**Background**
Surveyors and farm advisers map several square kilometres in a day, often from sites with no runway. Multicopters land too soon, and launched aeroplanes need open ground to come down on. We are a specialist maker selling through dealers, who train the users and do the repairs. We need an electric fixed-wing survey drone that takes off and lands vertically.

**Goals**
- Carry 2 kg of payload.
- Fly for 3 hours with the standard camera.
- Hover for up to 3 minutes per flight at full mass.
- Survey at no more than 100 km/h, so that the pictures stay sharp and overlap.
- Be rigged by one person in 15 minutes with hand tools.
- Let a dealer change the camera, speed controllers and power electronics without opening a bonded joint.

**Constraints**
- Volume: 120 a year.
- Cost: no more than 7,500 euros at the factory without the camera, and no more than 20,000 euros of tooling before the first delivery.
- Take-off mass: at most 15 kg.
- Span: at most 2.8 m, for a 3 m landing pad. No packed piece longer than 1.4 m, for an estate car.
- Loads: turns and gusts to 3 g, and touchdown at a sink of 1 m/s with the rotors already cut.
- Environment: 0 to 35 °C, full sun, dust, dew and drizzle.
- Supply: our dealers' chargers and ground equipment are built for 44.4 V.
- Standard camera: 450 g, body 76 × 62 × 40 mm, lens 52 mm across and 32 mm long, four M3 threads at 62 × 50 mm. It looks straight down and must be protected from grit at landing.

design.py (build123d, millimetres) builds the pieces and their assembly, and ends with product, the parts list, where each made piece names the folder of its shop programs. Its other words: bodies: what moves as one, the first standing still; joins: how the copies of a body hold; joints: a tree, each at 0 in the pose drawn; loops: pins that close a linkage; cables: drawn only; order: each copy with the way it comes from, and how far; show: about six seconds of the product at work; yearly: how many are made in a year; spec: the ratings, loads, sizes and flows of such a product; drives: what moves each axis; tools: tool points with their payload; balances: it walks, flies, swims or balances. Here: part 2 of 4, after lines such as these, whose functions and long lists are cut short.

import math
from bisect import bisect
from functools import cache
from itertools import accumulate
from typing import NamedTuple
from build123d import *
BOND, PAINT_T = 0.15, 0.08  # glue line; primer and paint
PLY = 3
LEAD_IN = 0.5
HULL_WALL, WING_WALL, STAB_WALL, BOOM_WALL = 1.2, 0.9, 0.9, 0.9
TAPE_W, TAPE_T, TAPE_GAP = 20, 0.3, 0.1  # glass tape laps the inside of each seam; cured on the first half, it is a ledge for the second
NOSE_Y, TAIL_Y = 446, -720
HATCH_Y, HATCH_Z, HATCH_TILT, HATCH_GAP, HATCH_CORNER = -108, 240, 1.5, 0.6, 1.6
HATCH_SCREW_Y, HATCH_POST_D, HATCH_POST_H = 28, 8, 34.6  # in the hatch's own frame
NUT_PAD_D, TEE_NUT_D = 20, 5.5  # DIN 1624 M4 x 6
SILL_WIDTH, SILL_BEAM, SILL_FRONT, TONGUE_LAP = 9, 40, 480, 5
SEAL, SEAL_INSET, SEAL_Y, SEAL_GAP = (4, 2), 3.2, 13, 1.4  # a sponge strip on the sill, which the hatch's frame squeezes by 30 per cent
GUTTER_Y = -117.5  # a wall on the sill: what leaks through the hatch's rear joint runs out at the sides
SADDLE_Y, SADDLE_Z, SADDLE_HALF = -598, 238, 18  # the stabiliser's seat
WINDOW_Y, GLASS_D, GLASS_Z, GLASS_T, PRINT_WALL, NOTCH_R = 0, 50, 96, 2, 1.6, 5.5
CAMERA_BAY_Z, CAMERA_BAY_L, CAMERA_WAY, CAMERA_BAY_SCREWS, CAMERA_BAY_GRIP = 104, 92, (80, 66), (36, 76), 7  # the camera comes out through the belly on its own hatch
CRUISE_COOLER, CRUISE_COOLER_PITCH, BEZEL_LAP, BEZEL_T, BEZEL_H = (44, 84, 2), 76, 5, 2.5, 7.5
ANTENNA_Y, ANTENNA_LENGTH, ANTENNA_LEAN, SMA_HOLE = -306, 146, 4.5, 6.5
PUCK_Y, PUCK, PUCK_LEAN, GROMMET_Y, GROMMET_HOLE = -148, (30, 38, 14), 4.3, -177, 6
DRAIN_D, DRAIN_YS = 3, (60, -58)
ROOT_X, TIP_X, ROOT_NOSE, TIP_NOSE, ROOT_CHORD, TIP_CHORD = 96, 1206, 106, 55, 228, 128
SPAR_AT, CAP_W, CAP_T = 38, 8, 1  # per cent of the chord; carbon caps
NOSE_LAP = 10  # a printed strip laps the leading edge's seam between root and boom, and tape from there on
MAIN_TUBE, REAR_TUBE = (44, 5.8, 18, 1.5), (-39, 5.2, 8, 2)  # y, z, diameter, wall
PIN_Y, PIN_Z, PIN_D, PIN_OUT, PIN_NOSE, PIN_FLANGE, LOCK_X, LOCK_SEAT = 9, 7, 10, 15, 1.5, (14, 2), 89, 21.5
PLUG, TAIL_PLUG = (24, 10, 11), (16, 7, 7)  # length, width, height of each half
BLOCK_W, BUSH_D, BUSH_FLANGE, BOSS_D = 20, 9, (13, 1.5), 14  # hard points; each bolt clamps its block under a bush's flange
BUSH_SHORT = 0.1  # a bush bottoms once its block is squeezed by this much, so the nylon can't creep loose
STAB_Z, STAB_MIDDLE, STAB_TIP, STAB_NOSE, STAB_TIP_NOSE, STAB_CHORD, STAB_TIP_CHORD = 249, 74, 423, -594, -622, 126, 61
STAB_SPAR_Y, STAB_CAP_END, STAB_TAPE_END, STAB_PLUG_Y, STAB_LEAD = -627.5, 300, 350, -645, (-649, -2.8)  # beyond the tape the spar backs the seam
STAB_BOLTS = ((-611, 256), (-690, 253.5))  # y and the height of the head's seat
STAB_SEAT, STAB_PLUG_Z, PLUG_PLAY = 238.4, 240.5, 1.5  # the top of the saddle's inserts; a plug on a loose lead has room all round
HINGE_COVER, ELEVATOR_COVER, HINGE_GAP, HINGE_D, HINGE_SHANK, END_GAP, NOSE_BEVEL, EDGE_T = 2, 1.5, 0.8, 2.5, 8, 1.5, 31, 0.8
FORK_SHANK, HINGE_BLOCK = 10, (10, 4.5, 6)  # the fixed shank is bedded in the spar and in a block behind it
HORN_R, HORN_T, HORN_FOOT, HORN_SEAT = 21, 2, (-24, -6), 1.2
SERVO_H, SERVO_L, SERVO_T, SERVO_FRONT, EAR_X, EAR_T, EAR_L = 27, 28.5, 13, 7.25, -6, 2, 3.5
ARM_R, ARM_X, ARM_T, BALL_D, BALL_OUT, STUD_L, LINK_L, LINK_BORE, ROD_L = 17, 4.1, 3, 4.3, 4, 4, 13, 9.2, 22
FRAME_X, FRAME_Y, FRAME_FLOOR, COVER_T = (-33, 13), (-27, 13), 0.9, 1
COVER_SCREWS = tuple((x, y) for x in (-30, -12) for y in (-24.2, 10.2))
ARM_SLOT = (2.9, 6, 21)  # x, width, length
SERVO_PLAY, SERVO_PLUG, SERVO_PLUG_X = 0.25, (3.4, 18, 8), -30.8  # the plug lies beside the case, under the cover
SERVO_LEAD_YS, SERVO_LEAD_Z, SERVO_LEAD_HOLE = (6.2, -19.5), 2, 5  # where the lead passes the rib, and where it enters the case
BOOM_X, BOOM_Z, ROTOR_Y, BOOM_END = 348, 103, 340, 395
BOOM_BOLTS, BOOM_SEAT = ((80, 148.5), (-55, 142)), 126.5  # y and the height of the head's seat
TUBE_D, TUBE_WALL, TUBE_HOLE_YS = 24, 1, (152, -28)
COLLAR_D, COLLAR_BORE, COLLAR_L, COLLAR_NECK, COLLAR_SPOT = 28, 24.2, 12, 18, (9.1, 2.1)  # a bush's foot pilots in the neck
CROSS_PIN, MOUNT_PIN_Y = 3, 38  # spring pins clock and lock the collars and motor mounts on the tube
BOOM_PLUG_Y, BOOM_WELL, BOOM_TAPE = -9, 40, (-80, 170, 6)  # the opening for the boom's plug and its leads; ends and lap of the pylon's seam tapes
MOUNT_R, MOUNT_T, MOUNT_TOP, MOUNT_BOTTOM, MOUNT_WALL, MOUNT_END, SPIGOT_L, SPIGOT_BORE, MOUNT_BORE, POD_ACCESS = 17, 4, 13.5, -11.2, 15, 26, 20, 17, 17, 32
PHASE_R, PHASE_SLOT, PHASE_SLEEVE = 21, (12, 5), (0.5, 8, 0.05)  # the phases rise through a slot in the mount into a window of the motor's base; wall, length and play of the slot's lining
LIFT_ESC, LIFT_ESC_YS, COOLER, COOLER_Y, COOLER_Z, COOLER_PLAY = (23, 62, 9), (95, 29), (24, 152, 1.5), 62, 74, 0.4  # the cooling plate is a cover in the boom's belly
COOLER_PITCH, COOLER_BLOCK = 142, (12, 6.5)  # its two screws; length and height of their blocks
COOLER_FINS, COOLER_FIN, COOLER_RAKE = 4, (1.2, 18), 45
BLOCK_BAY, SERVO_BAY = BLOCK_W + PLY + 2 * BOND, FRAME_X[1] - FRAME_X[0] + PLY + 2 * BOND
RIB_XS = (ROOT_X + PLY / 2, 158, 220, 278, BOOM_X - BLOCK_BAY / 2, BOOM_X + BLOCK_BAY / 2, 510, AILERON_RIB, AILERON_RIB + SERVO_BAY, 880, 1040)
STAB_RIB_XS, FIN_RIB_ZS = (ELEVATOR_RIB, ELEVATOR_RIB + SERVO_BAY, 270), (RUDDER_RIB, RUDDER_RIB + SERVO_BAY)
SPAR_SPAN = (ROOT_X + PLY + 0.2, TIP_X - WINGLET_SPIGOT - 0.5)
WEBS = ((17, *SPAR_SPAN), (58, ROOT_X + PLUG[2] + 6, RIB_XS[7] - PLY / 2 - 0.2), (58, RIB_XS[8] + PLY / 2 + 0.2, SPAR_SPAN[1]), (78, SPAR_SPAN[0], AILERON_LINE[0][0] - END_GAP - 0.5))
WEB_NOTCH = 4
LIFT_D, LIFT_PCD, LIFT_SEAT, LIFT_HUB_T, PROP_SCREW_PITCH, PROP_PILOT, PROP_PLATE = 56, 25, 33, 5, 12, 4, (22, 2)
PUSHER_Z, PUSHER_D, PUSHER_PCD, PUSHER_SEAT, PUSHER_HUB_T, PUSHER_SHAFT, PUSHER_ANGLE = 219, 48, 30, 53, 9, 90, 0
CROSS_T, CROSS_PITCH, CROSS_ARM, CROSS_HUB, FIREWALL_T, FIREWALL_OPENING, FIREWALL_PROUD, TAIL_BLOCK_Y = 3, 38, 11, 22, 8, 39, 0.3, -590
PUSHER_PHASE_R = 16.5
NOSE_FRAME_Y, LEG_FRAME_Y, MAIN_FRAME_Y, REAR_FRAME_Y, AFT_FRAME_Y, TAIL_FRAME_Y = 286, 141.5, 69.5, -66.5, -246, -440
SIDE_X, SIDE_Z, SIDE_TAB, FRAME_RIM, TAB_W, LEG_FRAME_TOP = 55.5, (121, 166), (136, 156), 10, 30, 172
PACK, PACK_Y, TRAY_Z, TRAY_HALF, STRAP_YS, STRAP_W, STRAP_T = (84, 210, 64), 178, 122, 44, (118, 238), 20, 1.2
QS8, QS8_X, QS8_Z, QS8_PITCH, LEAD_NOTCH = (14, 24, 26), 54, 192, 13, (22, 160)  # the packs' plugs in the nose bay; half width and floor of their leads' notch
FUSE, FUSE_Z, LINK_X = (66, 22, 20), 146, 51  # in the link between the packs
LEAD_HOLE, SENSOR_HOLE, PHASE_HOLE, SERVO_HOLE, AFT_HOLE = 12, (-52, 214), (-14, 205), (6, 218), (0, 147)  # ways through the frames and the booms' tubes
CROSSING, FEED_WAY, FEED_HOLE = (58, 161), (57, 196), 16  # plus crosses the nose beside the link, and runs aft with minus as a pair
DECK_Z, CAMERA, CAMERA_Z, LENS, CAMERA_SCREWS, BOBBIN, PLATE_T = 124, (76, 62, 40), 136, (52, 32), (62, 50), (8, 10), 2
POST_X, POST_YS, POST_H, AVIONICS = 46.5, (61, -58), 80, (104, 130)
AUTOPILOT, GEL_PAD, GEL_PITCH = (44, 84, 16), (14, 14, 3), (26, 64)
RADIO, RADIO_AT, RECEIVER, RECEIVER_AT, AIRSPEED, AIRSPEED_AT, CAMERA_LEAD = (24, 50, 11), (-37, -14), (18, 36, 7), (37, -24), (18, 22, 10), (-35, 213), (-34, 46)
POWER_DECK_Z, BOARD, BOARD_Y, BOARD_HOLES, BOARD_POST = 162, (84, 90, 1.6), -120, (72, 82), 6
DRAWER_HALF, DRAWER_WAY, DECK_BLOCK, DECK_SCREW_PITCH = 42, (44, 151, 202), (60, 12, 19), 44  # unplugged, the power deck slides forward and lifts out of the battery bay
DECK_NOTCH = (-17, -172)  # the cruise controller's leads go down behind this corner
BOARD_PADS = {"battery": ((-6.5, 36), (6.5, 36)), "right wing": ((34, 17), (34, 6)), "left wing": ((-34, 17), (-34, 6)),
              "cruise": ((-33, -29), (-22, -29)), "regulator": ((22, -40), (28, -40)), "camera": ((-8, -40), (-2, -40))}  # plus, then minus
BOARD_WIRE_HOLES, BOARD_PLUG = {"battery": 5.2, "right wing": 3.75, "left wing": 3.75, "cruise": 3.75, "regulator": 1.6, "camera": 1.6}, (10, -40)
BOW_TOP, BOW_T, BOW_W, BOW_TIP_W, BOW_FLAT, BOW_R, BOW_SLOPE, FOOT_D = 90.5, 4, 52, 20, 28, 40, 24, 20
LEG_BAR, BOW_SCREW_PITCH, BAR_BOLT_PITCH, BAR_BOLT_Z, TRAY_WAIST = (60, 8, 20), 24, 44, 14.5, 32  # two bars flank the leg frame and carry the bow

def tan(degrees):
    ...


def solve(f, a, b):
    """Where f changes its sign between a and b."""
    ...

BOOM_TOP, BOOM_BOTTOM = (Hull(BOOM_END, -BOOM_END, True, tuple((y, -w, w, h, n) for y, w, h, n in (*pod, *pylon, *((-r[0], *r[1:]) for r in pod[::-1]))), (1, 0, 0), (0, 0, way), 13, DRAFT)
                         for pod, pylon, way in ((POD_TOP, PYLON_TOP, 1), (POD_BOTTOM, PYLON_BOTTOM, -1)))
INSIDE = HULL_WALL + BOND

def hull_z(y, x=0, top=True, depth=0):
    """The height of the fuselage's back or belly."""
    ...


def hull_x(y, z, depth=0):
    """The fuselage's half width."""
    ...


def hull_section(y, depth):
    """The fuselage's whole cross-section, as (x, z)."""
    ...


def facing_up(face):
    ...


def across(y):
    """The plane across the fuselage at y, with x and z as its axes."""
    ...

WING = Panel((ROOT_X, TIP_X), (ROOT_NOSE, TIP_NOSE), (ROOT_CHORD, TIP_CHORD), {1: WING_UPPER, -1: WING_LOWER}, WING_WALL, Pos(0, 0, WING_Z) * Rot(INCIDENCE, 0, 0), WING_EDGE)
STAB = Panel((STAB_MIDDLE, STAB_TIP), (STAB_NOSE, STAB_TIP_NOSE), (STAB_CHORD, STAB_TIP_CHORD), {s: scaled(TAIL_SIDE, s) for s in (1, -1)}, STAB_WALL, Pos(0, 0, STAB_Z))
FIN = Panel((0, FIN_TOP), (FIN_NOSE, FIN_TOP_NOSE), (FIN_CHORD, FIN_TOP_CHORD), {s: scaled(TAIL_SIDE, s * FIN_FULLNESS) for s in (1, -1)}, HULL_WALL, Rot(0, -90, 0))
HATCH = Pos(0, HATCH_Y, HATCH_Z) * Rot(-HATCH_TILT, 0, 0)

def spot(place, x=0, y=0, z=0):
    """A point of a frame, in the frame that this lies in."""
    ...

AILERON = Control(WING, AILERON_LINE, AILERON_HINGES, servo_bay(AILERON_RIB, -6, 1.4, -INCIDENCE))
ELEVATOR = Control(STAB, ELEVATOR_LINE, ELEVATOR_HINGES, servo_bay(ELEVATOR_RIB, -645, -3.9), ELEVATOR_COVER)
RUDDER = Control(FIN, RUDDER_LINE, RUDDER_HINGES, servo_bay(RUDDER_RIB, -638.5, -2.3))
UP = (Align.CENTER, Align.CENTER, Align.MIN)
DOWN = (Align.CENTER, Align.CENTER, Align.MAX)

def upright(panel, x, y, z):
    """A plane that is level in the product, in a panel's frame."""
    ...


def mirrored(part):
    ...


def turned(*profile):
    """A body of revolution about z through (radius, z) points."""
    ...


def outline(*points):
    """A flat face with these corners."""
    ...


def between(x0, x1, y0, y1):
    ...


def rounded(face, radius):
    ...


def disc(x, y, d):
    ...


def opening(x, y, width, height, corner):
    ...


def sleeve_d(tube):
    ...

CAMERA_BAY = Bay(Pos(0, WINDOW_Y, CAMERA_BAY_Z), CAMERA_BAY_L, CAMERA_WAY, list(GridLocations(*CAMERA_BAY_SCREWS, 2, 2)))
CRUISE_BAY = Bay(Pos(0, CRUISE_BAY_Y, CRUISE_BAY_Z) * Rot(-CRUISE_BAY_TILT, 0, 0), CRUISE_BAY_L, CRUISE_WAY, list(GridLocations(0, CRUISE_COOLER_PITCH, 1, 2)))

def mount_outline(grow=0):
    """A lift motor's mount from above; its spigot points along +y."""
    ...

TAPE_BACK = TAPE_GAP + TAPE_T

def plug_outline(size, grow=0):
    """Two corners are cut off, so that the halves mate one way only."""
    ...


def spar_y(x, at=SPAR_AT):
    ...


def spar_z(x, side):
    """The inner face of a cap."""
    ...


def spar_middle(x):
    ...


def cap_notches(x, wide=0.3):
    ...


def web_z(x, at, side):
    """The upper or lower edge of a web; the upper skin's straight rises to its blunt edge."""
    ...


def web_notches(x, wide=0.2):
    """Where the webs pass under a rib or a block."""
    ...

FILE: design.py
@cache
def make_nose_strip_right():
    xs = (RIB_XS[0] + PLY / 2 + BOND, RIB_XS[4] - PLY / 2 - BOND)
    a, b = (Vector(x, WING.at(x)[0] - NOSE_LAP) for x in xs)
    with BuildPart() as p:
        loft([Plane.YZ.offset(x) * WING.core(x) for x in xs], ruled=True)
        split(bisect_by=Plane(a, z_dir=Vector(0, 0, 1).cross(b - a)))
    return p.part


def make_nose_strip_left():
    return mirrored(make_nose_strip_right())


def make_spar_web():
    x0, x1 = SPAR_SPAN
    with BuildPart() as p:
        with BuildSketch():
            add(outline((x0, spar_z(x0, -1) + 0.2), (x1, spar_z(x1, -1) + 0.2), (x1, spar_z(x1, 1) - BOND), (x0, spar_z(x0, 1) - BOND)))
            add([between(x - PLY / 2 - 0.2, x + PLY / 2 + 0.2, spar_middle(x) - 0.1, 40) for x in RIB_XS[1:]], mode=Mode.SUBTRACT)
        extrude(amount=PLY / 2, both=True)
    return p.part


def sweep_of(at):
    return math.degrees(math.atan2(spar_y(TIP_X, at) - spar_y(ROOT_X, at), TIP_X - ROOT_X))


def make_web(k):
    """Slotted from above for the ribs, and for the boom's block where it meets one."""
    at, x0, x1 = WEBS[k]
    run = lambda x: ROOT_X + (x - ROOT_X) / math.cos(math.radians(sweep_of(at)))
    slots = [(x, PLY) for x in RIB_XS if x0 < x < x1] + [(BOOM_X, BLOCK_BAY)] * (x0 < BOOM_X and spar_y(BOOM_X, at) > BOOM_BOLTS[1][0])
    with BuildPart() as p:
        with BuildSketch():
            add(outline(*((run(x), web_z(x, at, side)) for x, side in ((x0, -1), (x1, -1), (x1, 1), (x0, 1)))))
            add([between(run(x) - width / 2 - 0.2, run(x) + width / 2 + 0.2, web_z(BOOM_X if x in RIB_XS[4:6] else x, at, -1) + WEB_NOTCH - 0.1, 40) for x, width in slots], mode=Mode.SUBTRACT)
        extrude(amount=PLY / 2, both=True)
    return p.part


def make_spar_cap():
    with BuildPart() as p:
        Box(SPAR_SPAN[1] - SPAR_SPAN[0] - 1, CAP_W, CAP_T)
    return p.part


def cap_place(side):
    a, b, c = (Vector(x, spar_y(x) + dy, WING.height(x, spar_y(x) + dy, side, WING_WALL + BOND + CAP_T / 2)) for x, dy in ((SPAR_SPAN[0], 0), (SPAR_SPAN[1], 0), (SPAR_SPAN[0], 0.5)))
    return Plane((a + b) / 2, b - a, (b - a).cross(c - a)).location


def hard_point(panel, x, width, y0, y1, bolt, seat, plug=None):
    """A block between the skins, bored for a bolt's bush, with a boss for its flange; the wing's also has a pad for the boom's collar. Built about the bolt's own plane."""
    level = lambda y, z: Pos(-x, 0, 0) * upright(panel, x, y, z).location
    (y, head), middle = bolt, spot(panel.place, 0, bolt[0], sum(panel.height(x, bolt[0], side) for side in (1, -1)) / 2).Z
    top = head - BUSH_FLANGE[1]
    with BuildPart() as p:
        with BuildSketch(Plane.YZ):
            add(panel.core(x + width / 2))
            add(between(y0, y1, -40, 40), mode=Mode.INTERSECT)
            if panel is WING:
                add([*cap_notches(x + width / 2, 0.5), *web_notches(x, 0.5), *(disc(*tube[:2], sleeve_d(tube) + 2 * BOND) for tube in (MAIN_TUBE, REAR_TUBE))], mode=Mode.SUBTRACT)
            if plug:
                add(opening(BOOM_PLUG_Y + 5, 4.4, PLUG[0] + 5, 11, 3) if panel is WING else disc(*STAB_LEAD, 4), mode=Mode.SUBTRACT)
        extrude(amount=width / 2, both=True)
        with Locations(level(y, top)):
            Cylinder(BOSS_D / 2 + 0.3, 10, align=UP, mode=Mode.SUBTRACT)
            Cylinder(BOSS_D / 2, top - middle, align=DOWN)
        if panel is WING:
            with BuildSketch(Plane(level(y, seat))):
                RectangleRounded(COLLAR_NECK, BOSS_D + 0.2, 3)
            extrude(amount=middle - seat)
        with Locations(level(y, seat)):
            Cylinder(BUSH_D / 2 + BOND, 40, align=UP, mode=Mode.SUBTRACT)
        if plug:
            with BuildSketch(Plane(level(plug[0], seat) * Rot(0, 0, 90))):
                add(plug_outline(plug[1], BOND))
            extrude(amount=plug[1][2] + BOND, mode=Mode.SUBTRACT)
    return p.part


def make_wing_block_front():
    return hard_point(WING, BOOM_X, BLOCK_W, spar_y(BOOM_X) + PLY / 2 + 0.3, 200, BOOM_BOLTS[0], BOOM_SEAT)


def make_wing_block_rear():
    return hard_point(WING, BOOM_X, BLOCK_W, spar_y(BOOM_X, WEBS[-1][0]) + PLY / 2 + 0.6, spar_y(BOOM_X) - PLY / 2 - 0.3, BOOM_BOLTS[1], BOOM_SEAT, (BOOM_PLUG_Y, PLUG))


def make_stabiliser_block_front():
    return hard_point(STAB, 0, 2 * SADDLE_HALF, STAB_SPAR_Y + PLY / 2 + BOND, 0, STAB_BOLTS[0], STAB_PLUG_Z)


def make_stabiliser_block_rear():
    return hard_point(STAB, 0, 2 * SADDLE_HALF, STAB_BOLTS[1][0] - 9, STAB_SPAR_Y - PLY / 2 - BOND, STAB_BOLTS[1], STAB_PLUG_Z, (STAB_PLUG_Y, TAIL_PLUG))


def flanged_bush(length):
    """z = 0 is its foot."""
    with BuildPart() as p:
        Cylinder(BUSH_D / 2, length, align=UP)
        chamfer(p.edges().filter_by(GeomType.CIRCLE).sort_by(Axis.Z)[0], LEAD_IN)
        with Locations((0, 0, length)):
            Cylinder(BUSH_FLANGE[0] / 2, BUSH_FLANGE[1], align=DOWN)
        Hole(2.25)
    return p.part


BOOM_FOOT, STAB_FOOT = BOOM_SEAT - COLLAR_SPOT[1] + BUSH_SHORT, STAB_SEAT + BUSH_SHORT


def make_long_bush():
    return flanged_bush(BOOM_BOLTS[0][1] - BOOM_FOOT)


def make_middle_bush():
    return flanged_bush(BOOM_BOLTS[1][1] - BOOM_FOOT)


def make_short_bush():
    return flanged_bush(STAB_BOLTS[1][1] - STAB_FOOT)


def make_wing_pin():
    """z = 0 is the root rib's outer face; the lock screw's hole lies along y."""
    r = PIN_D / 2
    with BuildPart() as p:
        add(turned((0, -PIN_OUT), (r - PIN_NOSE, -PIN_OUT), (r, PIN_NOSE - PIN_OUT), (r, PLY), (PIN_FLANGE[0] / 2, PLY), (PIN_FLANGE[0] / 2, PLY + PIN_FLANGE[1]), (0, PLY + PIN_FLANGE[1])))
        with Locations(Plane.XZ * Pos(0, LOCK_X - ROOT_X)):
            Cylinder(2, 2 * PIN_D, mode=Mode.SUBTRACT)
    return p.part


def stab_spar_edge(x0, x1, depth=0):
    """Points of the spar's upper edge, so far under the skin's glue line."""
    return [(x, STAB.height(x, STAB_SPAR_Y + PLY / 2, 1, STAB_WALL + BOND) - depth) for x in (x0 + (x1 - x0) * k / 4 for k in range(5))]


def make_stabiliser_spar():
    end = STAB_TIP - PLY - BOND
    capped, bare = stab_spar_edge(STAB_MIDDLE, STAB_CAP_END + 0.5, CAP_T + 0.1), stab_spar_edge(STAB_CAP_END + 0.5, end)
    with BuildPart() as p:
        with BuildSketch():
            with BuildLine():
                Polyline((0, 0), (0, capped[0][1]), capped[0])
                Spline(*capped)
                Line(capped[-1], bare[0])
                Spline(*bare)
                Polyline(bare[-1], (end, 0), (0, 0))
            make_face()
            mirror(about=Plane.XZ)
            mirror(about=Plane.YZ)
        extrude(amount=PLY / 2, both=True)
    return p.part


def make_stabiliser_cap():
    """A straight strip, as it lies on the spar's edge."""
    outer, inner = (stab_spar_edge(STAB_MIDDLE, STAB_CAP_END, depth) for depth in (0, CAP_T))
    with BuildPart() as p:
        with BuildSketch():
            with BuildLine():
                Polyline(inner[0], (0, inner[0][1]), (0, outer[0][1]), outer[0])
                Spline(*outer)
                Line(outer[-1], inner[-1])
                Spline(*inner)
            make_face()
            mirror(about=Plane.YZ)
        extrude(amount=PLY / 2, both=True)
    return p.part


def lead_hole(control):
    """The way of a servo's lead through its rib, as (y, z)."""
    return disc(*tuple(spot(control.servo, 0, SERVO_LEAD_YS[0], SERVO_LEAD_Z))[1:], SERVO_LEAD_HOLE)


def make_stabiliser_rib(k):
    x = (*STAB_RIB_XS, STAB_TIP - PLY / 2)[k]
    with BuildPart() as p:
        with BuildSketch():
            add(STAB.core(x + PLY / 2))
            add(ELEVATOR.ahead(x + PLY / 2), mode=Mode.INTERSECT)
            if k < len(STAB_RIB_XS):
                add(between(STAB_SPAR_Y - PLY / 2 - BOND, 0, -40, 40), mode=Mode.SUBTRACT)
            if k == 0:
                add(lead_hole(ELEVATOR), mode=Mode.SUBTRACT)
        extrude(amount=PLY / 2, both=True)
    return p.part


def make_fin_rib(k):
    x = FIN_RIB_ZS[k]
    with BuildPart() as p:
        with BuildSketch():
            add(FIN.core(x - PLY / 2))
            add(RUDDER.ahead(x), mode=Mode.INTERSECT)
            add(between(spot(RUDDER.servo, y=FRAME_Y[1]).Y, 0, -40, 40), mode=Mode.SUBTRACT)
            if k == 0:
                add(lead_hole(RUDDER), mode=Mode.SUBTRACT)
        extrude(amount=PLY / 2, both=True)
    return p.part


def shank_bed(x):
    """A groove for a hinge point's shank; the upper skin closes it."""
    return Pos(x, 5) * SlotCenterToCenter(10, HINGE_D + 0.1, rotation=90, mode=Mode.PRIVATE)


def make_hinge_block():
    width, height, length = HINGE_BLOCK
    with BuildPart() as p:
        with BuildSketch():
            add(between(-width / 2, width / 2, HINGE_D / 2 - height, HINGE_D / 2))
            add(shank_bed(0), mode=Mode.SUBTRACT)
        extrude(amount=length / 2, both=True)
    return p.part


def hinge_spar(control):
    """x along the hinge, y square to the upper face."""
    x0, x1 = (control.run(x) + more for (x, _), more in zip(control.line, (-1, -0.3)))
    foot, top = lambda x: control.level(-1, x, HINGE_GAP, control.panel.wall + 0.05), control.drop - control.panel.wall - BOND
    with BuildPart() as p:
        with BuildSketch():
            add(outline((x0, foot(x0)), (x1, foot(x1)), (x1, top), (x0, top)))
            add([shank_bed(control.run(x)) for x in control.hinges], mode=Mode.SUBTRACT)
        extrude(amount=PLY / 2, both=True)
    return p.part


def make_aileron_spar():
    return hinge_spar(AILERON)


def make_elevator_spar():
    return hinge_spar(ELEVATOR)


def make_fin_post():
    return hinge_spar(RUDDER)


# ---------------------------------------------------------------- servos and linkages
def servo_outline(grow=0):
    """The case with its ears, as (x, y)."""
    back = SERVO_FRONT - SERVO_L
    return [between(-SERVO_H - grow, grow, back - grow, SERVO_FRONT + grow), between(EAR_X - EAR_T / 2 - grow, EAR_X + EAR_T / 2 + grow, back - EAR_L - grow, SERVO_FRONT + EAR_L + grow)]


def make_servo_frame_right():
    """The case's pocket runs on to the rib, for the lead and its plug."""
    with BuildPart() as p:
        with BuildSketch(Plane.XY.offset(-SERVO_T / 2)):
            add(rounded(between(*FRAME_X, *FRAME_Y), 2))
        extrude(amount=SERVO_T + FRAME_FLOOR)
        with BuildSketch(Plane.XY.offset(-SERVO_T / 2)):
            add([*servo_outline(SERVO_PLAY), between(0, FRAME_X[1] - 2, FRAME_Y[0] + 2, FRAME_Y[1] - 2)])
            add(between(FRAME_X[0], 0, SERVO_FRONT - SERVO_L - SERVO_PLAY, SERVO_FRONT + SERVO_PLAY))
        extrude(amount=SERVO_T, mode=Mode.SUBTRACT)
        with Locations(*((x, y, -SERVO_T / 2) for x, y in COVER_SCREWS)):
            Cylinder(0.9, 7, align=UP, mode=Mode.SUBTRACT)
    return p.part


def make_servo_frame_left():
    return mirrored(make_servo_frame_right())


def make_servo_cover():
    with BuildPart() as p:
        with BuildSketch():
            add(rounded(between(*FRAME_X, *FRAME_Y), 2))
            with Locations((ARM_SLOT[0], 0)):
                RectangleRounded(*ARM_SLOT[1:], 1, mode=Mode.SUBTRACT)
            with Locations(*COVER_SCREWS):
                Circle(1.2, mode=Mode.SUBTRACT)
        extrude(amount=COVER_T / 2, both=True)
    return p.part


def make_horn():
    """x forward, y toward the hinge's side."""
    with BuildPart() as p:
        with BuildSketch():
            add(outline((HORN_FOOT[1], HORN_SEAT - 0.1), (HORN_FOOT[0], HORN_SEAT - 0.1), (HORN_FOOT[0], -4), (-2.4, -HORN_R - 2.5), (2.4, 2.5 - HORN_R), (HORN_FOOT[1], -9.5)))
            with Locations((0, -HORN_R)):
                Circle(3.5)
                Circle(1.15, mode=Mode.SUBTRACT)
        extrude(amount=HORN_T / 2, both=True)
    return p.part


def make_servo_case():
    with BuildPart() as p:
        with BuildSketch():
            add(servo_outline())
        extrude(amount=SERVO_T / 2, both=True)
        with Locations(Plane.YZ):
            Cylinder(2.5, 4, align=DOWN, mode=Mode.SUBTRACT)
    return p.part


def make_servo_output():
    with BuildPart() as p:
        with BuildSketch(Plane.YZ.offset(ARM_X - ARM_T)):
            Circle(4)
            with Locations((0, -ARM_R / 2)):
                SlotCenterToCenter(ARM_R, 5, rotation=90)
            with Locations((0, -ARM_R)):
                Circle(1, mode=Mode.SUBTRACT)
        extrude(amount=ARM_T)
        with Locations(Plane.YZ.offset(-3.9)):
            Cylinder(2.47, 3.9 + ARM_X + 1, align=UP)
    return p.part


def make_ball_stud():
    with BuildPart() as p:
        Sphere(BALL_D / 2)
        Cylinder(1, BALL_OUT + STUD_L, align=DOWN)
        with BuildSketch(Plane.XY.offset(-BALL_OUT)):
            RegularPolygon(2, 6, major_radius=False)
        extrude(amount=1.1)
    return p.part


def make_ball_socket():
    with BuildPart() as p:
        Cylinder(3.5, 3)
        with Locations(Plane.YZ.offset(2.6)):
            Cylinder(2, LINK_L - 2.6, align=UP)
        Sphere(BALL_D / 2 + 0.02, mode=Mode.SUBTRACT)
        with Locations(Plane.YZ.offset(LINK_L)):
            Cylinder(1, LINK_BORE, align=DOWN, mode=Mode.SUBTRACT)
    return p.part


def hinge_half(way, shank, cheeks):
    """A shank along y, and its knuckles round the x axis."""
    with BuildPart() as p:
        with Locations(Plane((0, way * shank, 0), z_dir=(0, way, 0))):
            Cylinder(HINGE_D / 2, shank - 1.2, align=DOWN)
        for x0, x1 in cheeks:
            with BuildSketch(Plane.YZ.offset(x0)):
                Circle(1.1)
                add(between(0, way * 1.5, -0.6, 0.6))
            extrude(amount=x1 - x0)
        Cylinder(0.4 if way > 0 else 0.42, 1.8, rotation=(0, 90, 0), mode=Mode.ADD if way > 0 else Mode.SUBTRACT)
    return p.part


def make_hinge_fork():
    return hinge_half(1, FORK_SHANK, ((-1.04, -0.5), (0.5, 1.04)))


def make_hinge_tongue():
    return hinge_half(-1, HINGE_SHANK, ((-0.46, 0.46),))


# ---------------------------------------------------------------- inside the booms
TUBE_HALF = ROTOR_Y - MOUNT_END
MOUNT_PIN_YS = (ROTOR_Y - MOUNT_PIN_Y, MOUNT_PIN_Y - ROTOR_Y)
TUBE_PIN_YS = (*MOUNT_PIN_YS, *(y for y, _ in BOOM_BOLTS))


def make_boom_tube():
    with BuildPart() as p:
        with BuildSketch(Plane.XZ):
            Circle(TUBE_D / 2)
            Circle(TUBE_D / 2 - TUBE_WALL, mode=Mode.SUBTRACT)
        extrude(amount=TUBE_HALF, both=True)
        with Locations(*((0, y) for y in TUBE_HOLE_YS)):
            Cylinder(LEAD_HOLE / 2, TUBE_D, align=DOWN, mode=Mode.SUBTRACT)
        with Locations(*(Plane.YZ * Pos(y, 0) for y in TUBE_PIN_YS)):
            Hole(CROSS_PIN / 2)
    return p.part


def collar_outline():
    with BuildSketch() as s:
        Circle(COLLAR_D / 2)
        Rectangle(COLLAR_NECK, BOOM_SEAT - BOOM_Z, align=(Align.CENTER, Align.MIN))
        fillet(s.vertices().filter_by_position(Axis.Y, 1, COLLAR_D / 2), 4.5)
    return s.sketch.face()


def make_collar():
    """z along the tube, y up."""
    with BuildPart() as p:
        extrude(collar_outline(), amount=COLLAR_L / 2, both=True)
        Hole(COLLAR_BORE / 2)
        chamfer(p.edges().filter_by(GeomType.CIRCLE).filter_by(lambda e: abs(2 * e.radius - COLLAR_BORE) < 0.01), LEAD_IN)
        with Locations(Plane((0, BOOM_SEAT - BOOM_Z, 0), z_dir=(0, 1, 0))):
            CounterBoreHole(2, COLLAR_SPOT[0] / 2, COLLAR_SPOT[1], BOOM_SEAT - BOOM_Z)
        with Locations(Plane.YZ):
            Hole(CROSS_PIN / 2)
    return p.part


SPIGOT_D = TUBE_D - 2 * TUBE_WALL - 0.3


def phase_slot():
    return Pos(0, PHASE_R) * SlotOverall(*PHASE_SLOT, mode=Mode.PRIVATE).face()


def make_motor_mount():
    """The origin lies on the boom's axis, under the motor."""
    with BuildPart() as p:
        with BuildSketch(Plane.XY.offset(MOUNT_TOP)):
            add(mount_outline())
        extrude(amount=MOUNT_BOTTOM - MOUNT_TOP)
        with BuildSketch(Plane.XY.offset(MOUNT_TOP - MOUNT_T)):
            add(between(-30, 30, -30, MOUNT_WALL))
        extrude(amount=-30, mode=Mode.SUBTRACT)
        with Locations(Plane((0, MOUNT_END, 0), z_dir=(0, 1, 0))):
            add(turned((0, 0), (SPIGOT_D / 2, 0), (SPIGOT_D / 2, SPIGOT_L - LEAD_IN), (SPIGOT_D / 2 - LEAD_IN, SPIGOT_L), (0, SPIGOT_L)))
            Cylinder(SPIGOT_BORE / 2, 2 * SPIGOT_L + 2, mode=Mode.SUBTRACT)
        with BuildSketch():
            add(phase_slot())
        extrude(amount=MOUNT_TOP, mode=Mode.SUBTRACT)
        with Locations(Plane.YZ * Pos(MOUNT_PIN_Y, 0)):
            Hole(CROSS_PIN / 2)
        with Locations((0, 0, MOUNT_TOP)):
            Hole(MOUNT_BORE / 2)
            with PolarLocations(LIFT_PCD / 2, 4, 45):
                Hole(1.7)
    return p.part


def plate(length, width, thickness, corner):
    with BuildPart() as p:
        with BuildSketch():
            RectangleRounded(length, width, corner)
        extrude(amount=thickness)
    return p.part


def cooler_profile():
    """Corners as (x, z); z = 0 is the plate's outer face."""
    (width, _, base), (fin, depth) = COOLER, COOLER_FIN
    xs = [(width - fin) * k / (COOLER_FINS - 1) - width / 2 for k in range(COOLER_FINS)]
    comb = [corner for x in xs for corner in ((x, 0), (x, -depth), (x + fin, -depth), (x + fin, 0))]
    return [(-width / 2, base), *comb[1:-1], (width / 2, base)]


def make_cooling_plate():
    """A finned extrusion with raked ends."""
    with BuildPart() as p:
        with BuildSketch(Plane.XZ):
            add(outline(*cooler_profile()))
        extrude(amount=COOLER[1], both=True)
        for end in (1, -1):
            split(bisect_by=Plane((0, end * COOLER[1] / 2, COOLER[2]), z_dir=(0, -end, tan(COOLER_RAKE))))
        with GridLocations(0, COOLER_PITCH, 1, 2):
            Hole(1.7)
    return p.part


def make_cooler_block():
    """Bonded across the boom's belly; its insert takes a screw of the cooling plate. z = 0 on the boom's axis."""
    floor = COOLER_Z + COOLER[2] - BOOM_Z
    belly = across(COOLER_Y).to_local_coords(BOOM_BOTTOM.section(COOLER_Y, BOOM_WALL + BOND, 0))
    with BuildPart() as p:
        with BuildSketch(Plane.XZ):
            add(facing_up(Face(Wire([belly, Edge.make_line(belly @ 1, belly @ 0)]))))
            add(between(-30, 30, floor, floor + COOLER_BLOCK[1]), mode=Mode.INTERSECT)
        extrude(amount=COOLER_BLOCK[0] / 2, both=True)
        Hole(2)
    return p.part


def make_propeller_plate():
    with BuildPart() as p:
        Cylinder(PROP_PLATE[0] / 2, PROP_PLATE[1], align=UP)
        with GridLocations(PROP_SCREW_PITCH, 0, 2, 1):
            Hole(1.7)
    return p.part


# ---------------------------------------------------------------- inside the fuselage
def under_sill(y):
    return HATCH_Z - (y + PLY / 2 - HATCH_Y) * tan(HATCH_TILT) - PLY - BOND


def frame_blank(y, more=0):
    """Flats at belly and back clear the seam tapes, and let water pass."""
    y += math.copysign(PLY / 2, y)
    low, high = (hull_z(y, TAPE_W / 2, top, HULL_WALL + TAPE_BACK + BOND) for top in (False, True))
    return (hull_section(y, INSIDE + more) & between(-99, 99, low, high)).face()


def slot(x, z, width, height, play=BOND):
    """For a tab."""
    return between(x - width / 2 - play, x + width / 2 + play, z - height / 2 - play, z + height / 2 + play)


def side_slots():
    return [slot(side * SIDE_X, sum(SIDE_TAB) / 2, PLY, SIDE_TAB[1] - SIDE_TAB[0]) for side in (1, -1)]


def drawer_way():
    half, low, high = DRAWER_WAY
    return rounded(between(-half, half, low, high), 3)


def make_nose_frame():
    with BuildPart() as p:
        with BuildSketch():
            add(frame_blank(NOSE_FRAME_Y))
            add([between(-99, 99, under_sill(NOSE_FRAME_Y), 400), slot(0, TRAY_Z - PLY / 2, TAB_W, PLY), disc(*SENSOR_HOLE, 6),
                 rounded(between(-LEAD_NOTCH[0], LEAD_NOTCH[0], LEAD_NOTCH[1], 400), 8)], mode=Mode.SUBTRACT)
            for side in (1, -1):
                add([slot(side * QS8_X, QS8_Z, QS8[0], QS8[2]), disc(side * LINK_X, FUSE_Z, LEAD_HOLE), disc(side * CROSSING[0], CROSSING[1], LEAD_HOLE)], mode=Mode.SUBTRACT)
        extrude(amount=PLY / 2, both=True)
    return p.part


def make_leg_frame():
    half, floor = PACK[0] / 2 + 1, TRAY_Z - PLY - BOND
    with BuildPart() as p:
        with BuildSketch():
            add(frame_blank(LEG_FRAME_Y))
            add([between(-99, 99, LEG_FRAME_TOP, 400), rounded(between(-half, half, TRAY_Z - 1, 400), 2), rounded(between(-TRAY_WAIST - 1, TRAY_WAIST + 1, floor, 400), 1)], mode=Mode.SUBTRACT)
            with Locations((0, BOW_TOP + BAR_BOLT_Z)), GridLocations(BAR_BOLT_PITCH, 0, 2, 1):
                Circle(2.1, mode=Mode.SUBTRACT)
        extrude(amount=PLY / 2, both=True)
    return p.part


def make_main_frame():
    with BuildPart() as p:
        with BuildSketch():
            add(frame_blank(MAIN_FRAME_Y))
            add([between(-99, 99, under_sill(MAIN_FRAME_Y), 400), slot(0, TRAY_Z - PLY / 2, TAB_W, PLY), *side_slots(), drawer_way(), disc(0, 105, 14)], mode=Mode.SUBTRACT)
            add([opening(0, 217, 64, 12, 5), disc(*SENSOR_HOLE, 6), disc(*FEED_WAY, FEED_HOLE)], mode=Mode.SUBTRACT)
        extrude(amount=PLY / 2, both=True)
    return p.part

def ring_frame(y, floor):
    with BuildSketch() as inner:
        add(frame_blank(y, FRAME_RIM))
        add(between(-99, 99, floor, 400), mode=Mode.INTERSECT)
    with BuildSketch() as s:
        add(frame_blank(y))
        add(inner.sketch, mode=Mode.SUBTRACT)
    return s.sketch


def make_rear_frame():
    with BuildPart() as p:
        with BuildSketch():
            add(ring_frame(REAR_FRAME_Y, POWER_DECK_Z + 4))
            add([between(-99, 99, under_sill(REAR_FRAME_Y), 400), drawer_way(), *side_slots(), disc(0, 119, 30)], mode=Mode.SUBTRACT)
        extrude(amount=PLY / 2, both=True)
    return p.part


def make_aft_frame():
    with BuildPart() as p:
        with BuildSketch():
            add(ring_frame(AFT_FRAME_Y, POWER_DECK_Z + 4))
            add([slot(0, POWER_DECK_Z - PLY / 2, TAB_W, PLY, 0.3), disc(*AFT_HOLE, FEED_HOLE)], mode=Mode.SUBTRACT)
        extrude(amount=PLY / 2, both=True)
    return p.part


def make_tail_frame():
    with BuildPart() as p:
        with BuildSketch():
            add(frame_blank(TAIL_FRAME_Y))
            add([disc(*PHASE_HOLE, FEED_HOLE), disc(*SERVO_HOLE, LEAD_HOLE), disc(8, 190, 26)], mode=Mode.SUBTRACT)
        extrude(amount=PLY / 2, both=True)
    return p.part


def make_gutter_wall():
    with BuildPart() as p:
        with BuildSketch():
            add(hull_section(GUTTER_Y - PLY / 2, INSIDE))
            add(between(-99, 99, under_sill(GUTTER_Y - PLY) + PLY + BOND + 0.05, 400), mode=Mode.INTERSECT)
        extrude(amount=PLY / 2, both=True)
    return p.part


BAY = (REAR_FRAME_Y + PLY / 2 + 0.1, MAIN_FRAME_Y - PLY / 2 - 0.1)


def make_side_frame():
    """As (y, z); it carries the joiners' sleeves."""
    with BuildPart() as p:
        with BuildSketch():
            add([rounded(between(*BAY, SIDE_Z[0] - 4, SIDE_Z[1]), 6), between(REAR_FRAME_Y - PLY / 2, MAIN_FRAME_Y + PLY / 2, *SIDE_TAB)])
            add([*(disc(*tuple(spot(WING.place, 0, *tube[:2]))[1:], sleeve_d(tube) + 2 * BOND) for tube in (MAIN_TUBE, REAR_TUBE)), slot(WINDOW_Y, DECK_Z - PLY / 2, TAB_W, PLY)], mode=Mode.SUBTRACT)
            with Locations((WINDOW_Y, 144)):
                SlotOverall(46, 20, mode=Mode.SUBTRACT)
        extrude(amount=PLY / 2, both=True)
    return p.part


POSTS = [(side * POST_X, y) for y in POST_YS for side in (1, -1)]
BOBBINS = [(side * CAMERA_SCREWS[0] / 2, WINDOW_Y + end * CAMERA_SCREWS[1] / 2) for end in (1, -1) for side in (1, -1)]
BOARD_SCREWS = [(side * BOARD_HOLES[0] / 2, BOARD_Y + end * BOARD_HOLES[1] / 2) for end in (1, -1) for side in (1, -1)]


def make_camera_deck():
    half = SIDE_X - PLY / 2 - 0.1
    with BuildPart() as p:
        with BuildSketch():
            add([between(-half, half, *BAY), between(-SIDE_X - PLY / 2, SIDE_X + PLY / 2, WINDOW_Y - TAB_W / 2, WINDOW_Y + TAB_W / 2)])
            add(opening(0, WINDOW_Y, *CAMERA_WAY, 4), mode=Mode.SUBTRACT)
            with Locations(*POSTS):
                Circle(1.7, mode=Mode.SUBTRACT)
        extrude(amount=-PLY)
    return p.part


def make_battery_tray():
    y0, y1 = MAIN_FRAME_Y + PLY / 2 + 0.1, NOSE_FRAME_Y - PLY / 2 - 0.1
    with BuildPart() as p:
        with BuildSketch():
            add([between(-TRAY_HALF, TRAY_HALF, y0, y1), between(-TAB_W / 2, TAB_W / 2, MAIN_FRAME_Y - PLY / 2, NOSE_FRAME_Y + PLY / 2)])
            add([between(side * PACK[0] / 2, side * 60, y - STRAP_W / 2 - 1, y + STRAP_W / 2 + 1) for side in (1, -1) for y in STRAP_YS], mode=Mode.SUBTRACT)
            add([slot(side * (TRAY_WAIST + 20), LEG_FRAME_Y, 40, PLY) for side in (1, -1)], mode=Mode.SUBTRACT)
            with Locations((0, PACK_Y + 4)), GridLocations(22, 0, 3, 1):
                SlotOverall(56, 10, rotation=90, mode=Mode.SUBTRACT)
        extrude(amount=-PLY)
    return p.part


def make_avionics_tray():
    with BuildPart() as p:
        with BuildSketch():
            with Locations((0, sum(POST_YS) / 2)):
                RectangleRounded(*AVIONICS, 5)
            with Locations(*POSTS):
                Circle(1.7, mode=Mode.SUBTRACT)
            with GridLocations(0, 9, 1, 5):
                SlotOverall(34, 4, mode=Mode.SUBTRACT)
            add(disc(*CAMERA_LEAD, 10), mode=Mode.SUBTRACT)
        extrude(amount=PLATE_T)
    return p.part


DECK_BLOCK_Y = REAR_FRAME_Y + PLY / 2 + BOND + DECK_BLOCK[1] / 2
DRAWER_SCREWS = [(side * DECK_SCREW_PITCH / 2, DECK_BLOCK_Y) for side in (1, -1)]


def make_power_deck():
    """A drawer: its tongue enters the aft frame, and two screws under the hatch hold its front."""
    back, tip, half = AFT_FRAME_Y + PLY / 2 + 0.5, AFT_FRAME_Y - 7, TAB_W / 2
    with BuildPart() as p:
        with BuildSketch():
            add(rounded(between(-DRAWER_HALF, DRAWER_HALF, back, DECK_BLOCK_Y + DECK_BLOCK[1] / 2), 3))
            add(outline((half, back), (half, tip + 4), (half - 4, tip), (4 - half, tip), (-half, tip + 4), (-half, back)))
            add(rounded(between(-99, DECK_NOTCH[0], tip - 10, DECK_NOTCH[1]), 3), mode=Mode.SUBTRACT)
            with Locations((0, BOARD_Y)):
                RectangleRounded(BOARD_HOLES[0] - 16, BOARD_HOLES[1] - 12, 8, mode=Mode.SUBTRACT)
            with Locations(*BOARD_SCREWS, *DRAWER_SCREWS):
                Circle(1.7, mode=Mode.SUBTRACT)
        extrude(amount=-PLY)
    return p.part


def make_deck_block():
    with BuildPart() as p:
        Box(*DECK_BLOCK, align=DOWN)
        with Locations((0, 2, -3)):
            Box(DECK_SCREW_PITCH - 10, DECK_BLOCK[1], DECK_BLOCK[2], align=DOWN, mode=Mode.SUBTRACT)
        with GridLocations(DECK_SCREW_PITCH, 0, 2, 1):
            Hole(2, 7)
    return p.part


def make_power_board():
    with BuildPart() as p:
        add(plate(*BOARD, 3))
        with GridLocations(*BOARD_HOLES, 2, 2):
            Hole(1.6)
        for name, pads in BOARD_PADS.items():
            with Locations(*pads):
                Hole(BOARD_WIRE_HOLES[name] / 2)
    return p.part


def hatch_line(y0, z, depth):
    """The fuselage's plan at a height over the hatch's plane, from y0 to the nose, in the hatch's frame."""
    level = lambda y: spot(HATCH, 0, y, z)
    tip = solve(lambda y: hull_z(level(y).Y, 0, True, depth) - level(y).Z, 300, 535)
    edge = [Vector(hull_x(level(y).Y, level(y).Z, depth), y) for y in (tip - (tip - y0) * (k / 16) ** 2 for k in range(16, 0, -1))] + [Vector(0, tip)]
    side = Edge.make_spline(edge, parameters=list(range(17)))
    return facing_up(Face(Wire([side, side.mirror(Plane.YZ), Edge.make_line((-edge[0].X, y0), edge[0])])))


def hatch_ring(y0, z, bore):
    with BuildSketch() as inner:
        add(hatch_line(SILL_BEAM, 0, INSIDE + SILL_WIDTH - 1))
        add(between(-99, 99, SILL_FRONT, 600), mode=Mode.SUBTRACT)
    with BuildSketch() as s:
        add(hatch_line(y0, z, INSIDE + 0.05))
        add([inner.sketch, disc(0, HATCH_SCREW_Y, bore)], mode=Mode.SUBTRACT)
    return s.sketch


def make_hatch_sill():
    with BuildPart() as p:
        extrude(hatch_ring(-12, 0, TEE_NUT_D + 0.5), amount=-PLY, dir=(0, 0, 1))
    return p.part


def make_hatch_frame():
    with BuildPart() as p:
        extrude(hatch_ring(TONGUE_LAP + 6, SEAL_GAP + PLY, HATCH_POST_D + 0.2), amount=PLY, dir=(0, 0, 1))
    return p.part


def make_hatch_seal():
    """As laid, before it is squeezed."""
    with BuildPart() as p:
        with BuildSketch():
            add(hatch_line(SEAL_Y, 0, INSIDE + SEAL_INSET))
            add(hatch_line(SEAL_Y + SEAL[0], 0, INSIDE + SEAL_INSET + SEAL[0]), mode=Mode.SUBTRACT)
        extrude(amount=SEAL[1])
    return p.part


def make_hatch_tongue():
    """Bonded on the hatch's frame; it hooks under the sill. y = 0 is the front of the opening."""
    top = SEAL_GAP + PLY + 0.1
    with BuildPart() as p:
        with BuildSketch(Plane.YZ):
            add(outline((-3.5, top + 2), (9, top + 2), (9, top), (-0.4, top), (-0.4, -PLY - 0.4), (TONGUE_LAP - 2, -PLY - 0.4), (TONGUE_LAP, -PLY - 1.4), (TONGUE_LAP, -PLY - 2.6), (-3.5, -PLY - 2.6)))
        extrude(amount=12, both=True)
    return p.part


def make_hatch_post():
    with BuildPart() as p:
        Cylinder(HATCH_POST_D / 2, HATCH_POST_H, align=UP)
        chamfer(p.edges().filter_by(GeomType.CIRCLE).sort_by(Axis.Z)[-1], LEAD_IN)
        Hole(2.25)
    return p.part


def make_nut_pad():
    with BuildPart() as p:
        Cylinder(NUT_PAD_D / 2, PLY, align=DOWN)
        Hole(TEE_NUT_D / 2)
    return p.part


def hull_core(y0, y1, depth):
    return Solid.make_loft([(across(y) * hull_section(y, depth)).outer_wire() for y in (y0 + (y1 - y0) * k / 5 for k in range(6))])


def bezel(bay):
    """Bonded round an opening in the belly; its inserts take the cover's screws."""
    front, back = bay.ends(BEZEL_LAP)
    with BuildPart() as hollow:
        add(hull_core(front + 1, back - 1, INSIDE + PRINT_WALL))
        split(bisect_by=Plane(bay.seat).offset(BEZEL_T))
        with Locations(bay.seat), Locations(*bay.screws):
            Cylinder(4, 2 * BEZEL_H, align=UP, mode=Mode.SUBTRACT)
    with BuildPart() as p:
        add(hull_core(front, back, INSIDE))
        split(bisect_by=Plane(bay.seat).offset(BEZEL_H), keep=Keep.BOTTOM)
        add(hollow.part, mode=Mode.SUBTRACT)
        extrude(Plane.YZ * bay.notch(), amount=100, both=True, mode=Mode.SUBTRACT)
        with BuildSketch(Plane(bay.seat)):
            RectangleRounded(*bay.way, 4)
            with Locations(*bay.screws):
                Circle(2)
        extrude(amount=BEZEL_H + 1, mode=Mode.SUBTRACT)
    return p.part


def make_window_bezel():
    return bezel(CAMERA_BAY)


def make_cooler_bezel():
    return bezel(CRUISE_BAY)


def make_cruise_cooler():
    with BuildPart() as p:
        add(plate(*CRUISE_COOLER, 3))
        with Locations(*CRUISE_BAY.screws):
            Hole(1.7)
    return p.part


def make_camera_hatch():
    """A piece of the belly, with the window's seat, four posts for the camera's dampers and a drain."""
    (front, back), half, top = CAMERA_BAY.ends(0), hull_x(WINDOW_Y, CAMERA_BAY_Z - 1.5), CAMERA_Z - BOBBIN[1]
    screws = [CAMERA_BAY.seat * at for at in CAMERA_BAY.screws]
    with BuildPart() as hollow:
        add(hull_core(front, back, PRINT_WALL))
        with BuildSketch():
            add(opening(0, WINDOW_Y, CAMERA_WAY[0], CAMERA_BAY_L - 2 * NOTCH_R, 4))
            with Locations(*BOBBINS, *((at.position.X, at.position.Y) for at in screws)):
                Circle(4.7, mode=Mode.SUBTRACT)
        extrude(amount=top, mode=Mode.INTERSECT)
        with Locations((0, WINDOW_Y, GLASS_Z + GLASS_T + 1)):
            Cylinder(GLASS_D / 2 + 3, 20, align=DOWN, mode=Mode.SUBTRACT)
    with BuildPart() as p:
        add(hull_core(front, back, 0))
        extrude(Plane.YZ * CAMERA_BAY.notch(-0.4), amount=round(half), both=True, mode=Mode.INTERSECT)
        add(hollow.part, mode=Mode.SUBTRACT)
        with Locations(*((x, y, top) for x, y in BOBBINS)):
            Cylinder(4.5, top - CAMERA_BAY_Z, align=DOWN)
            Hole(1.7)
        with Locations(*((x, y, top - 2) for x, y in BOBBINS), *(at * Pos(0, 0, -CAMERA_BAY_GRIP) for at in screws)):
            Cylinder(3.2, 50, align=DOWN, mode=Mode.SUBTRACT)
        with Locations(*screws):
            Hole(1.7)
        with Locations((0, WINDOW_Y, GLASS_Z + GLASS_T + 1)):
            CounterBoreHole(GLASS_D / 2 - 3, GLASS_D / 2 + 1, GLASS_T + 1)
        with Locations((0, WINDOW_Y - GLASS_D / 2 - 7, GLASS_Z)):
            Hole(DRAIN_D / 2)
    return p.part


FIREWALL_Y = TAIL_Y - FIREWALL_PROUD
FIREWALL_SCREWS = [(a * CROSS_PITCH / 2, b * CROSS_PITCH / 2) for a in (1, -1) for b in (1, -1)]
RUDDER_LEAD_Y = -618


def make_tail_block():
    """The firewall, and the saddle that the stabiliser's bolts pull its painted skin down on."""
    with BuildPart() as p:
        add(hull_core(TAIL_BLOCK_Y, FIREWALL_Y, INSIDE))
        add(hull_core(TAIL_BLOCK_Y + 1, FIREWALL_Y + FIREWALL_T, INSIDE + 1.6), mode=Mode.SUBTRACT)
        with BuildSketch(Plane.XY.offset(STAB_Z - 1)):
            add(between(-SADDLE_HALF, SADDLE_HALF, FIREWALL_Y + 2, SADDLE_Y - 6))
        extrude(amount=STAB_SEAT - STAB_Z - 3)
        extrude(Plane.YZ * Pos(0, STAB_Z - PAINT_T) * STAB.section(0), amount=40, both=True, mode=Mode.SUBTRACT)
        with Locations(*((0, y, STAB_SEAT) for y, _ in STAB_BOLTS)):
            Cylinder(5, 10, align=DOWN)
            Cylinder(BUSH_D / 2 + BOND, 15, align=UP, mode=Mode.SUBTRACT)
            Cylinder(2.5, 12, align=DOWN, mode=Mode.SUBTRACT)
        with BuildSketch(Plane(Pos(0, STAB_PLUG_Y, STAB_PLUG_Z) * Rot(0, 0, 90))):
            add(plug_outline(TAIL_PLUG, PLUG_PLAY))
        extrude(amount=12, both=True, mode=Mode.SUBTRACT)
        with Locations(across(FIREWALL_Y) * Pos(0, PUSHER_Z)):
            Cylinder(FIREWALL_OPENING / 2, FIREWALL_T + 1, align=DOWN, mode=Mode.SUBTRACT)
            with Locations(*FIREWALL_SCREWS):
                Cylinder(2, 6.5, align=DOWN, mode=Mode.SUBTRACT)
        with Locations((0, RUDDER_LEAD_Y, PUSHER_Z)):
            Cylinder(5, 50, align=DOWN, mode=Mode.SUBTRACT)
    return p.part


def make_cross_mount():
    with BuildPart() as p:
        with BuildSketch():
            Circle(CROSS_HUB / 2)
            for turn in (45, -45):
                SlotCenterToCenter(CROSS_PITCH * math.sqrt(2), CROSS_ARM, rotation=turn)
            Circle(5, mode=Mode.SUBTRACT)
            with Locations(*FIREWALL_SCREWS):
                Circle(1.7, mode=Mode.SUBTRACT)
            with PolarLocations(PUSHER_PCD / 2, 4, 45):
                Circle(2.25, mode=Mode.SUBTRACT)
        extrude(amount=-CROSS_T)
    return p.part


def make_leg_bar():
    with BuildPart() as p:
        Box(*LEG_BAR, align=UP)
        with GridLocations(BOW_SCREW_PITCH, 0, 2, 1):
            Hole(2)
        with Locations(Plane.XZ * Pos(0, BAR_BOLT_Z)), GridLocations(BAR_BOLT_PITCH, 0, 2, 1):
            Hole(2.1)
    return p.part


BOW = Pos(0, LEG_FRAME_Y, BOW_TOP - BOW_T)
KNEE = Pos(BOW_FLAT, 0, -BOW_R) * Rot(0, BOW_SLOPE, 0) * Pos(0, 0, BOW_R)
SHIN = (spot(BOW * KNEE).Z - FOOT_D / 2) / math.sin(math.radians(BOW_SLOPE))
BOW_HOLES = list(GridLocations(BOW_SCREW_PITCH, PLY + LEG_BAR[1], 2, 2))


def shin_outline():
    """A leg of the bow, from the end of its bend."""
    with BuildSketch() as s:
        add(outline((0, -BOW_W / 2), (SHIN, -BOW_TIP_W / 2), (SHIN, BOW_TIP_W / 2), (0, BOW_W / 2)))
        with Locations((SHIN, 0)):
            Circle(BOW_TIP_W / 2)
            Circle(2.25, mode=Mode.SUBTRACT)
    return s.sketch


def make_leg_bow():
    """z = 0 is the underside of its flat middle."""
    with BuildPart() as p:
        Box(BOW_FLAT, BOW_W, BOW_T, align=(Align.MIN, Align.CENTER, Align.MIN))
        revolve(p.faces().sort_by(Axis.X)[-1], Axis((BOW_FLAT, 0, -BOW_R), (0, 1, 0)), BOW_SLOPE)
        extrude(KNEE * shin_outline(), amount=BOW_T)
        mirror(about=Plane.YZ)
        with Locations(*BOW_HOLES):
            Hole(2.25)
    return p.part


def make_puck_pad():
    return plate(PUCK[0] - 4, PUCK[1] - 4, 2, 6)


# ---------------------------------------------------------------- bought motors
def motor_base(profile, pcd, thread, windows):
    with BuildPart() as p:
        add(turned(*profile))
        with PolarLocations(pcd / 2, 4, 45):
            Cylinder(thread / 2, 6, align=UP, mode=Mode.SUBTRACT)
        with BuildSketch(), PolarLocations(0, windows[2], 90):
            SlotArc(Edge.make_circle(windows[0], start_angle=-16, end_angle=16), windows[1])
        extrude(amount=8, mode=Mode.SUBTRACT)
    return p.part


def stator(d, bore, z0, z1, teeth):
    """The laminations with a coil on each tooth."""
    with BuildPart() as p:
        add(turned((bore / 2, z0 + 2), (d / 2, z0 + 2), (d / 2, z1 - 2), (bore / 2, z1 - 2)))
        with Locations((0, 0, z0)), PolarLocations(d / 2 - 5.5, teeth):
            Box(9, (d - 20) * math.pi / teeth * 0.85, z1 - z0, align=UP)
    return p.part


def make_lift_motor_base():
    r = LIFT_D / 2
    return motor_base(((5.5, 0), (r - 0.5, 0), (r, 0.5), (r, 3.5), (17, 3.5), (15, 5), (7.5, 5), (7.5, 21), (5.5, 21)), LIFT_PCD, 3, (PHASE_R, PHASE_SLOT[1], 6))


def make_lift_motor_stator():
    return stator(LIFT_D - 6.6, 15, 5.2, 19.8, 12)


def make_lift_motor_bell():
    return tube(LIFT_D, LIFT_D - 6, 9, 20)


def make_lift_motor_cap():
    r = LIFT_D / 2
    with BuildPart() as p:
        add(turned((0, 1), (3.4, 1), (3.4, 1.95), (2.48, 1.95), (2.48, 21.05), (3.4, 21.05), (3.4, 22.5), (12, 22.5), (r - 3, 20.5), (r - 3, 20), (r, 20), (r, 21.5), (r - 1, 22.3), (13, 25.5), (11, 27),
                   (11, LIFT_SEAT), (PROP_PILOT / 2, LIFT_SEAT), (PROP_PILOT / 2, LIFT_SEAT + 3.5), (PROP_PILOT / 2 - 0.5, LIFT_SEAT + 4), (0, LIFT_SEAT + 4)))
        with BuildSketch(Plane.XY.offset(19)), PolarLocations(0, 6):
            SlotArc(Edge.make_circle(19.5, start_angle=-11, end_angle=11), 5)
        extrude(amount=8, mode=Mode.SUBTRACT)
        with Locations((0, 0, LIFT_SEAT)), GridLocations(PROP_SCREW_PITCH, 0, 2, 1):
            Hole(1.5, 7)
    return p.part


def make_pusher_base():
    return motor_base(((6.5, 0), (20, 0), (PUSHER_D / 2, 4), (PUSHER_D / 2, 7), (8.5, 7), (8.5, 39), (6.5, 39)), PUSHER_PCD, 4, (PUSHER_PHASE_R, PHASE_SLOT[1], 4))


def make_pusher_stator():
    return stator(PUSHER_D - 6.6, 17, 8, 38, 12)


def make_pusher_bell():
    r = PUSHER_D / 2
    with BuildPart() as p:
        add(turned((r - 3, 8), (r, 8), (r, 15), (r - 0.6, 15.5), (r, 16), (r, 32), (r - 0.6, 32.5), (r, 33), (r, 39), (r - 6, 44), (9, 46), (9, PUSHER_SEAT), (3, PUSHER_SEAT), (3, 41), (r - 5, 41), (r - 3, 38.5)))
        with Locations((0, 0, 39)), PolarLocations(14.5, 6):
            Cylinder(3.5, 10, align=UP, mode=Mode.SUBTRACT)
    return p.part


def make_pusher_shaft():
    return turned((0, 1), (4, 1), (4, 1.95), (2.98, 1.95), (2.98, 39.05), (4, 39.05), (4, 41), (3, 41), (3, PUSHER_SHAFT - 16), (2, PUSHER_SHAFT - 15), (2, PUSHER_SHAFT), (0, PUSHER_SHAFT))


# ---------------------------------------------------------------- other bought units
def tube(outside, inside, z0, z1):
    return turned((inside / 2, z0), (outside / 2, z0), (outside / 2, z1), (inside / 2, z1))


def case(size, corner=2):
    with BuildPart() as p:
        add(plate(*size, corner))
        chamfer(p.edges().group_by(Axis.Z)[-1], min(1, corner / 2))
    return p.part


def connector(size, male, pins=(0.45, 0.55, 0.45)):
    """The halves mate at z = 0; the socket lies above. The pins' diameters, as shares of the width, are its coding."""
    with BuildPart() as p:
        with BuildSketch():
            add(plug_outline(size))
        extrude(amount=-size[2] if male else size[2])
        for x, d in zip((-0.3, 0, 0.3), pins):
            r, h = d * size[1] / 2 + 0.01 * male, size[2] * 0.55
            with Locations((x * size[0], 0)):
                add(turned((0, 0), (r, 0), (r, h - 0.6), (r - 0.6, h), (0, h)) if male else turned((0, 0), (r, 0), (r, h + 0.5), (0, h + 0.5)), mode=Mode.ADD if male else Mode.SUBTRACT)
    return p.part


def left_boom_connector(male):
    """Neither boom plugs into the other wing, where its rotors would turn the wrong way."""
    return connector(PLUG, male, (0.6, 0.3, 0.6))


def power_connector(size, male):
    """The halves mate at y = 0; the plug lies ahead."""
    with BuildPart() as p:
        with Locations((0, size[1] / 2 * (1 if male else -1), 0)):
            Box(*size)
        with BuildSketch(Plane.XZ * Rot(0, 0, 90)):
            add(plug_outline((size[2] - 2.4, size[0] - 2.4), 0.02 * male))
        extrude(amount=size[1] / 2 + (0 if male else 0.5), mode=Mode.ADD if male else Mode.SUBTRACT)
    return p.part


def make_strap():
    with BuildPart() as p:
        with BuildSketch(Plane.XZ):
            RectangleRounded(PACK[0] + 2 * STRAP_T, 2 * PACK[2] + PLY + 2 * STRAP_T, STRAP_T)
            Rectangle(PACK[0], 2 * PACK[2] + PLY, mode=Mode.SUBTRACT)
        extrude(amount=STRAP_W / 2, both=True)
    return p.part


def make_camera():
    with BuildPart() as p:
        add(case(CAMERA, 4))
        add(turned((0, 0), (LENS[0] / 2, 0), (LENS[0] / 2, -14), (LENS[0] / 2 - 3, -16), (LENS[0] / 2 - 3, -LENS[1]), (15, -LENS[1]), (12, 3 - LENS[1]), (0, 2 - LENS[1])))
        with GridLocations(*CAMERA_SCREWS, 2, 2):
            Cylinder(1.5, 6, align=UP, mode=Mode.SUBTRACT)
    return p.part


def tapped_ends(part, height, depth):
    with BuildPart() as p:
        add(part)
        with Locations((0, 0, 0), (0, 0, height)):
            Cylinder(1.5, 2 * depth, mode=Mode.SUBTRACT)
    return p.part


def hexagon(flats, z0, z1, bore=0):
    with BuildPart() as p:
        with BuildSketch(Plane.XY.offset(z0)):
            RegularPolygon(flats / 2, 6, major_radius=False)
        extrude(amount=z1 - z0)
        if bore:
            Cylinder(bore / 2, 200, mode=Mode.SUBTRACT)
    return p.part


def make_autopilot():
    with BuildPart() as p:
        add(case(AUTOPILOT, 5))
        with Locations((0, 0, AUTOPILOT[2])), GridLocations(22, 15, 2, 5):
            Box(11, 4.5, 1, align=DOWN, mode=Mode.SUBTRACT)
    return p.part


def make_switch():
    with BuildPart() as p:
        add(turned((0, -14), (4.75, -14), (4.75, -INSIDE), (3.5, -INSIDE), (3.5, 3), (2, 3), (2, 8), (0, 8)))
        with Locations((0, 0, -14)):
            Box(6, 0.6, 5.1, align=DOWN)
    return p.part


def make_puck():
    with BuildPart() as p:
        add(plate(*PUCK, 9))
        fillet(p.edges().group_by(Axis.Z)[-1], 4)
    return p.part


def make_sma_jack():
    with BuildPart() as p:
        add([turned((0, -14), (2, -14), (2, -2), (3.175, -2), (3.175, 9), (0, 9)), hexagon(8, -3.8, -1.65)])
    return p.part


def make_antenna():
    return turned((3.175, 0), (4.5, 0), (4.5, 11), (4, 12), (5.5, 20), (5.5, 60), (4.8, 105), (2.6, ANTENNA_LENGTH - 12), (2, ANTENNA_LENGTH - 9), (2.4, ANTENNA_LENGTH - 2), (1.4, ANTENNA_LENGTH), (0, ANTENNA_LENGTH), (0, 7), (3.175, 7))


def make_pitot():
    with BuildPart() as p:
        add(turned((0, -22), (3, -22), (3, 7), (0, 7)))
        with GridLocations(3.4, 0, 2, 1):
            Cylinder(1, 12, align=UP)
        with Locations(Plane((0, 0, -18), z_dir=(0, 1, 0))):
            add(turned((0, 0), (2, 0), (2, 42), (1, 46), (0.5, 46), (0.5, 30), (0, 30)))
    return p.part
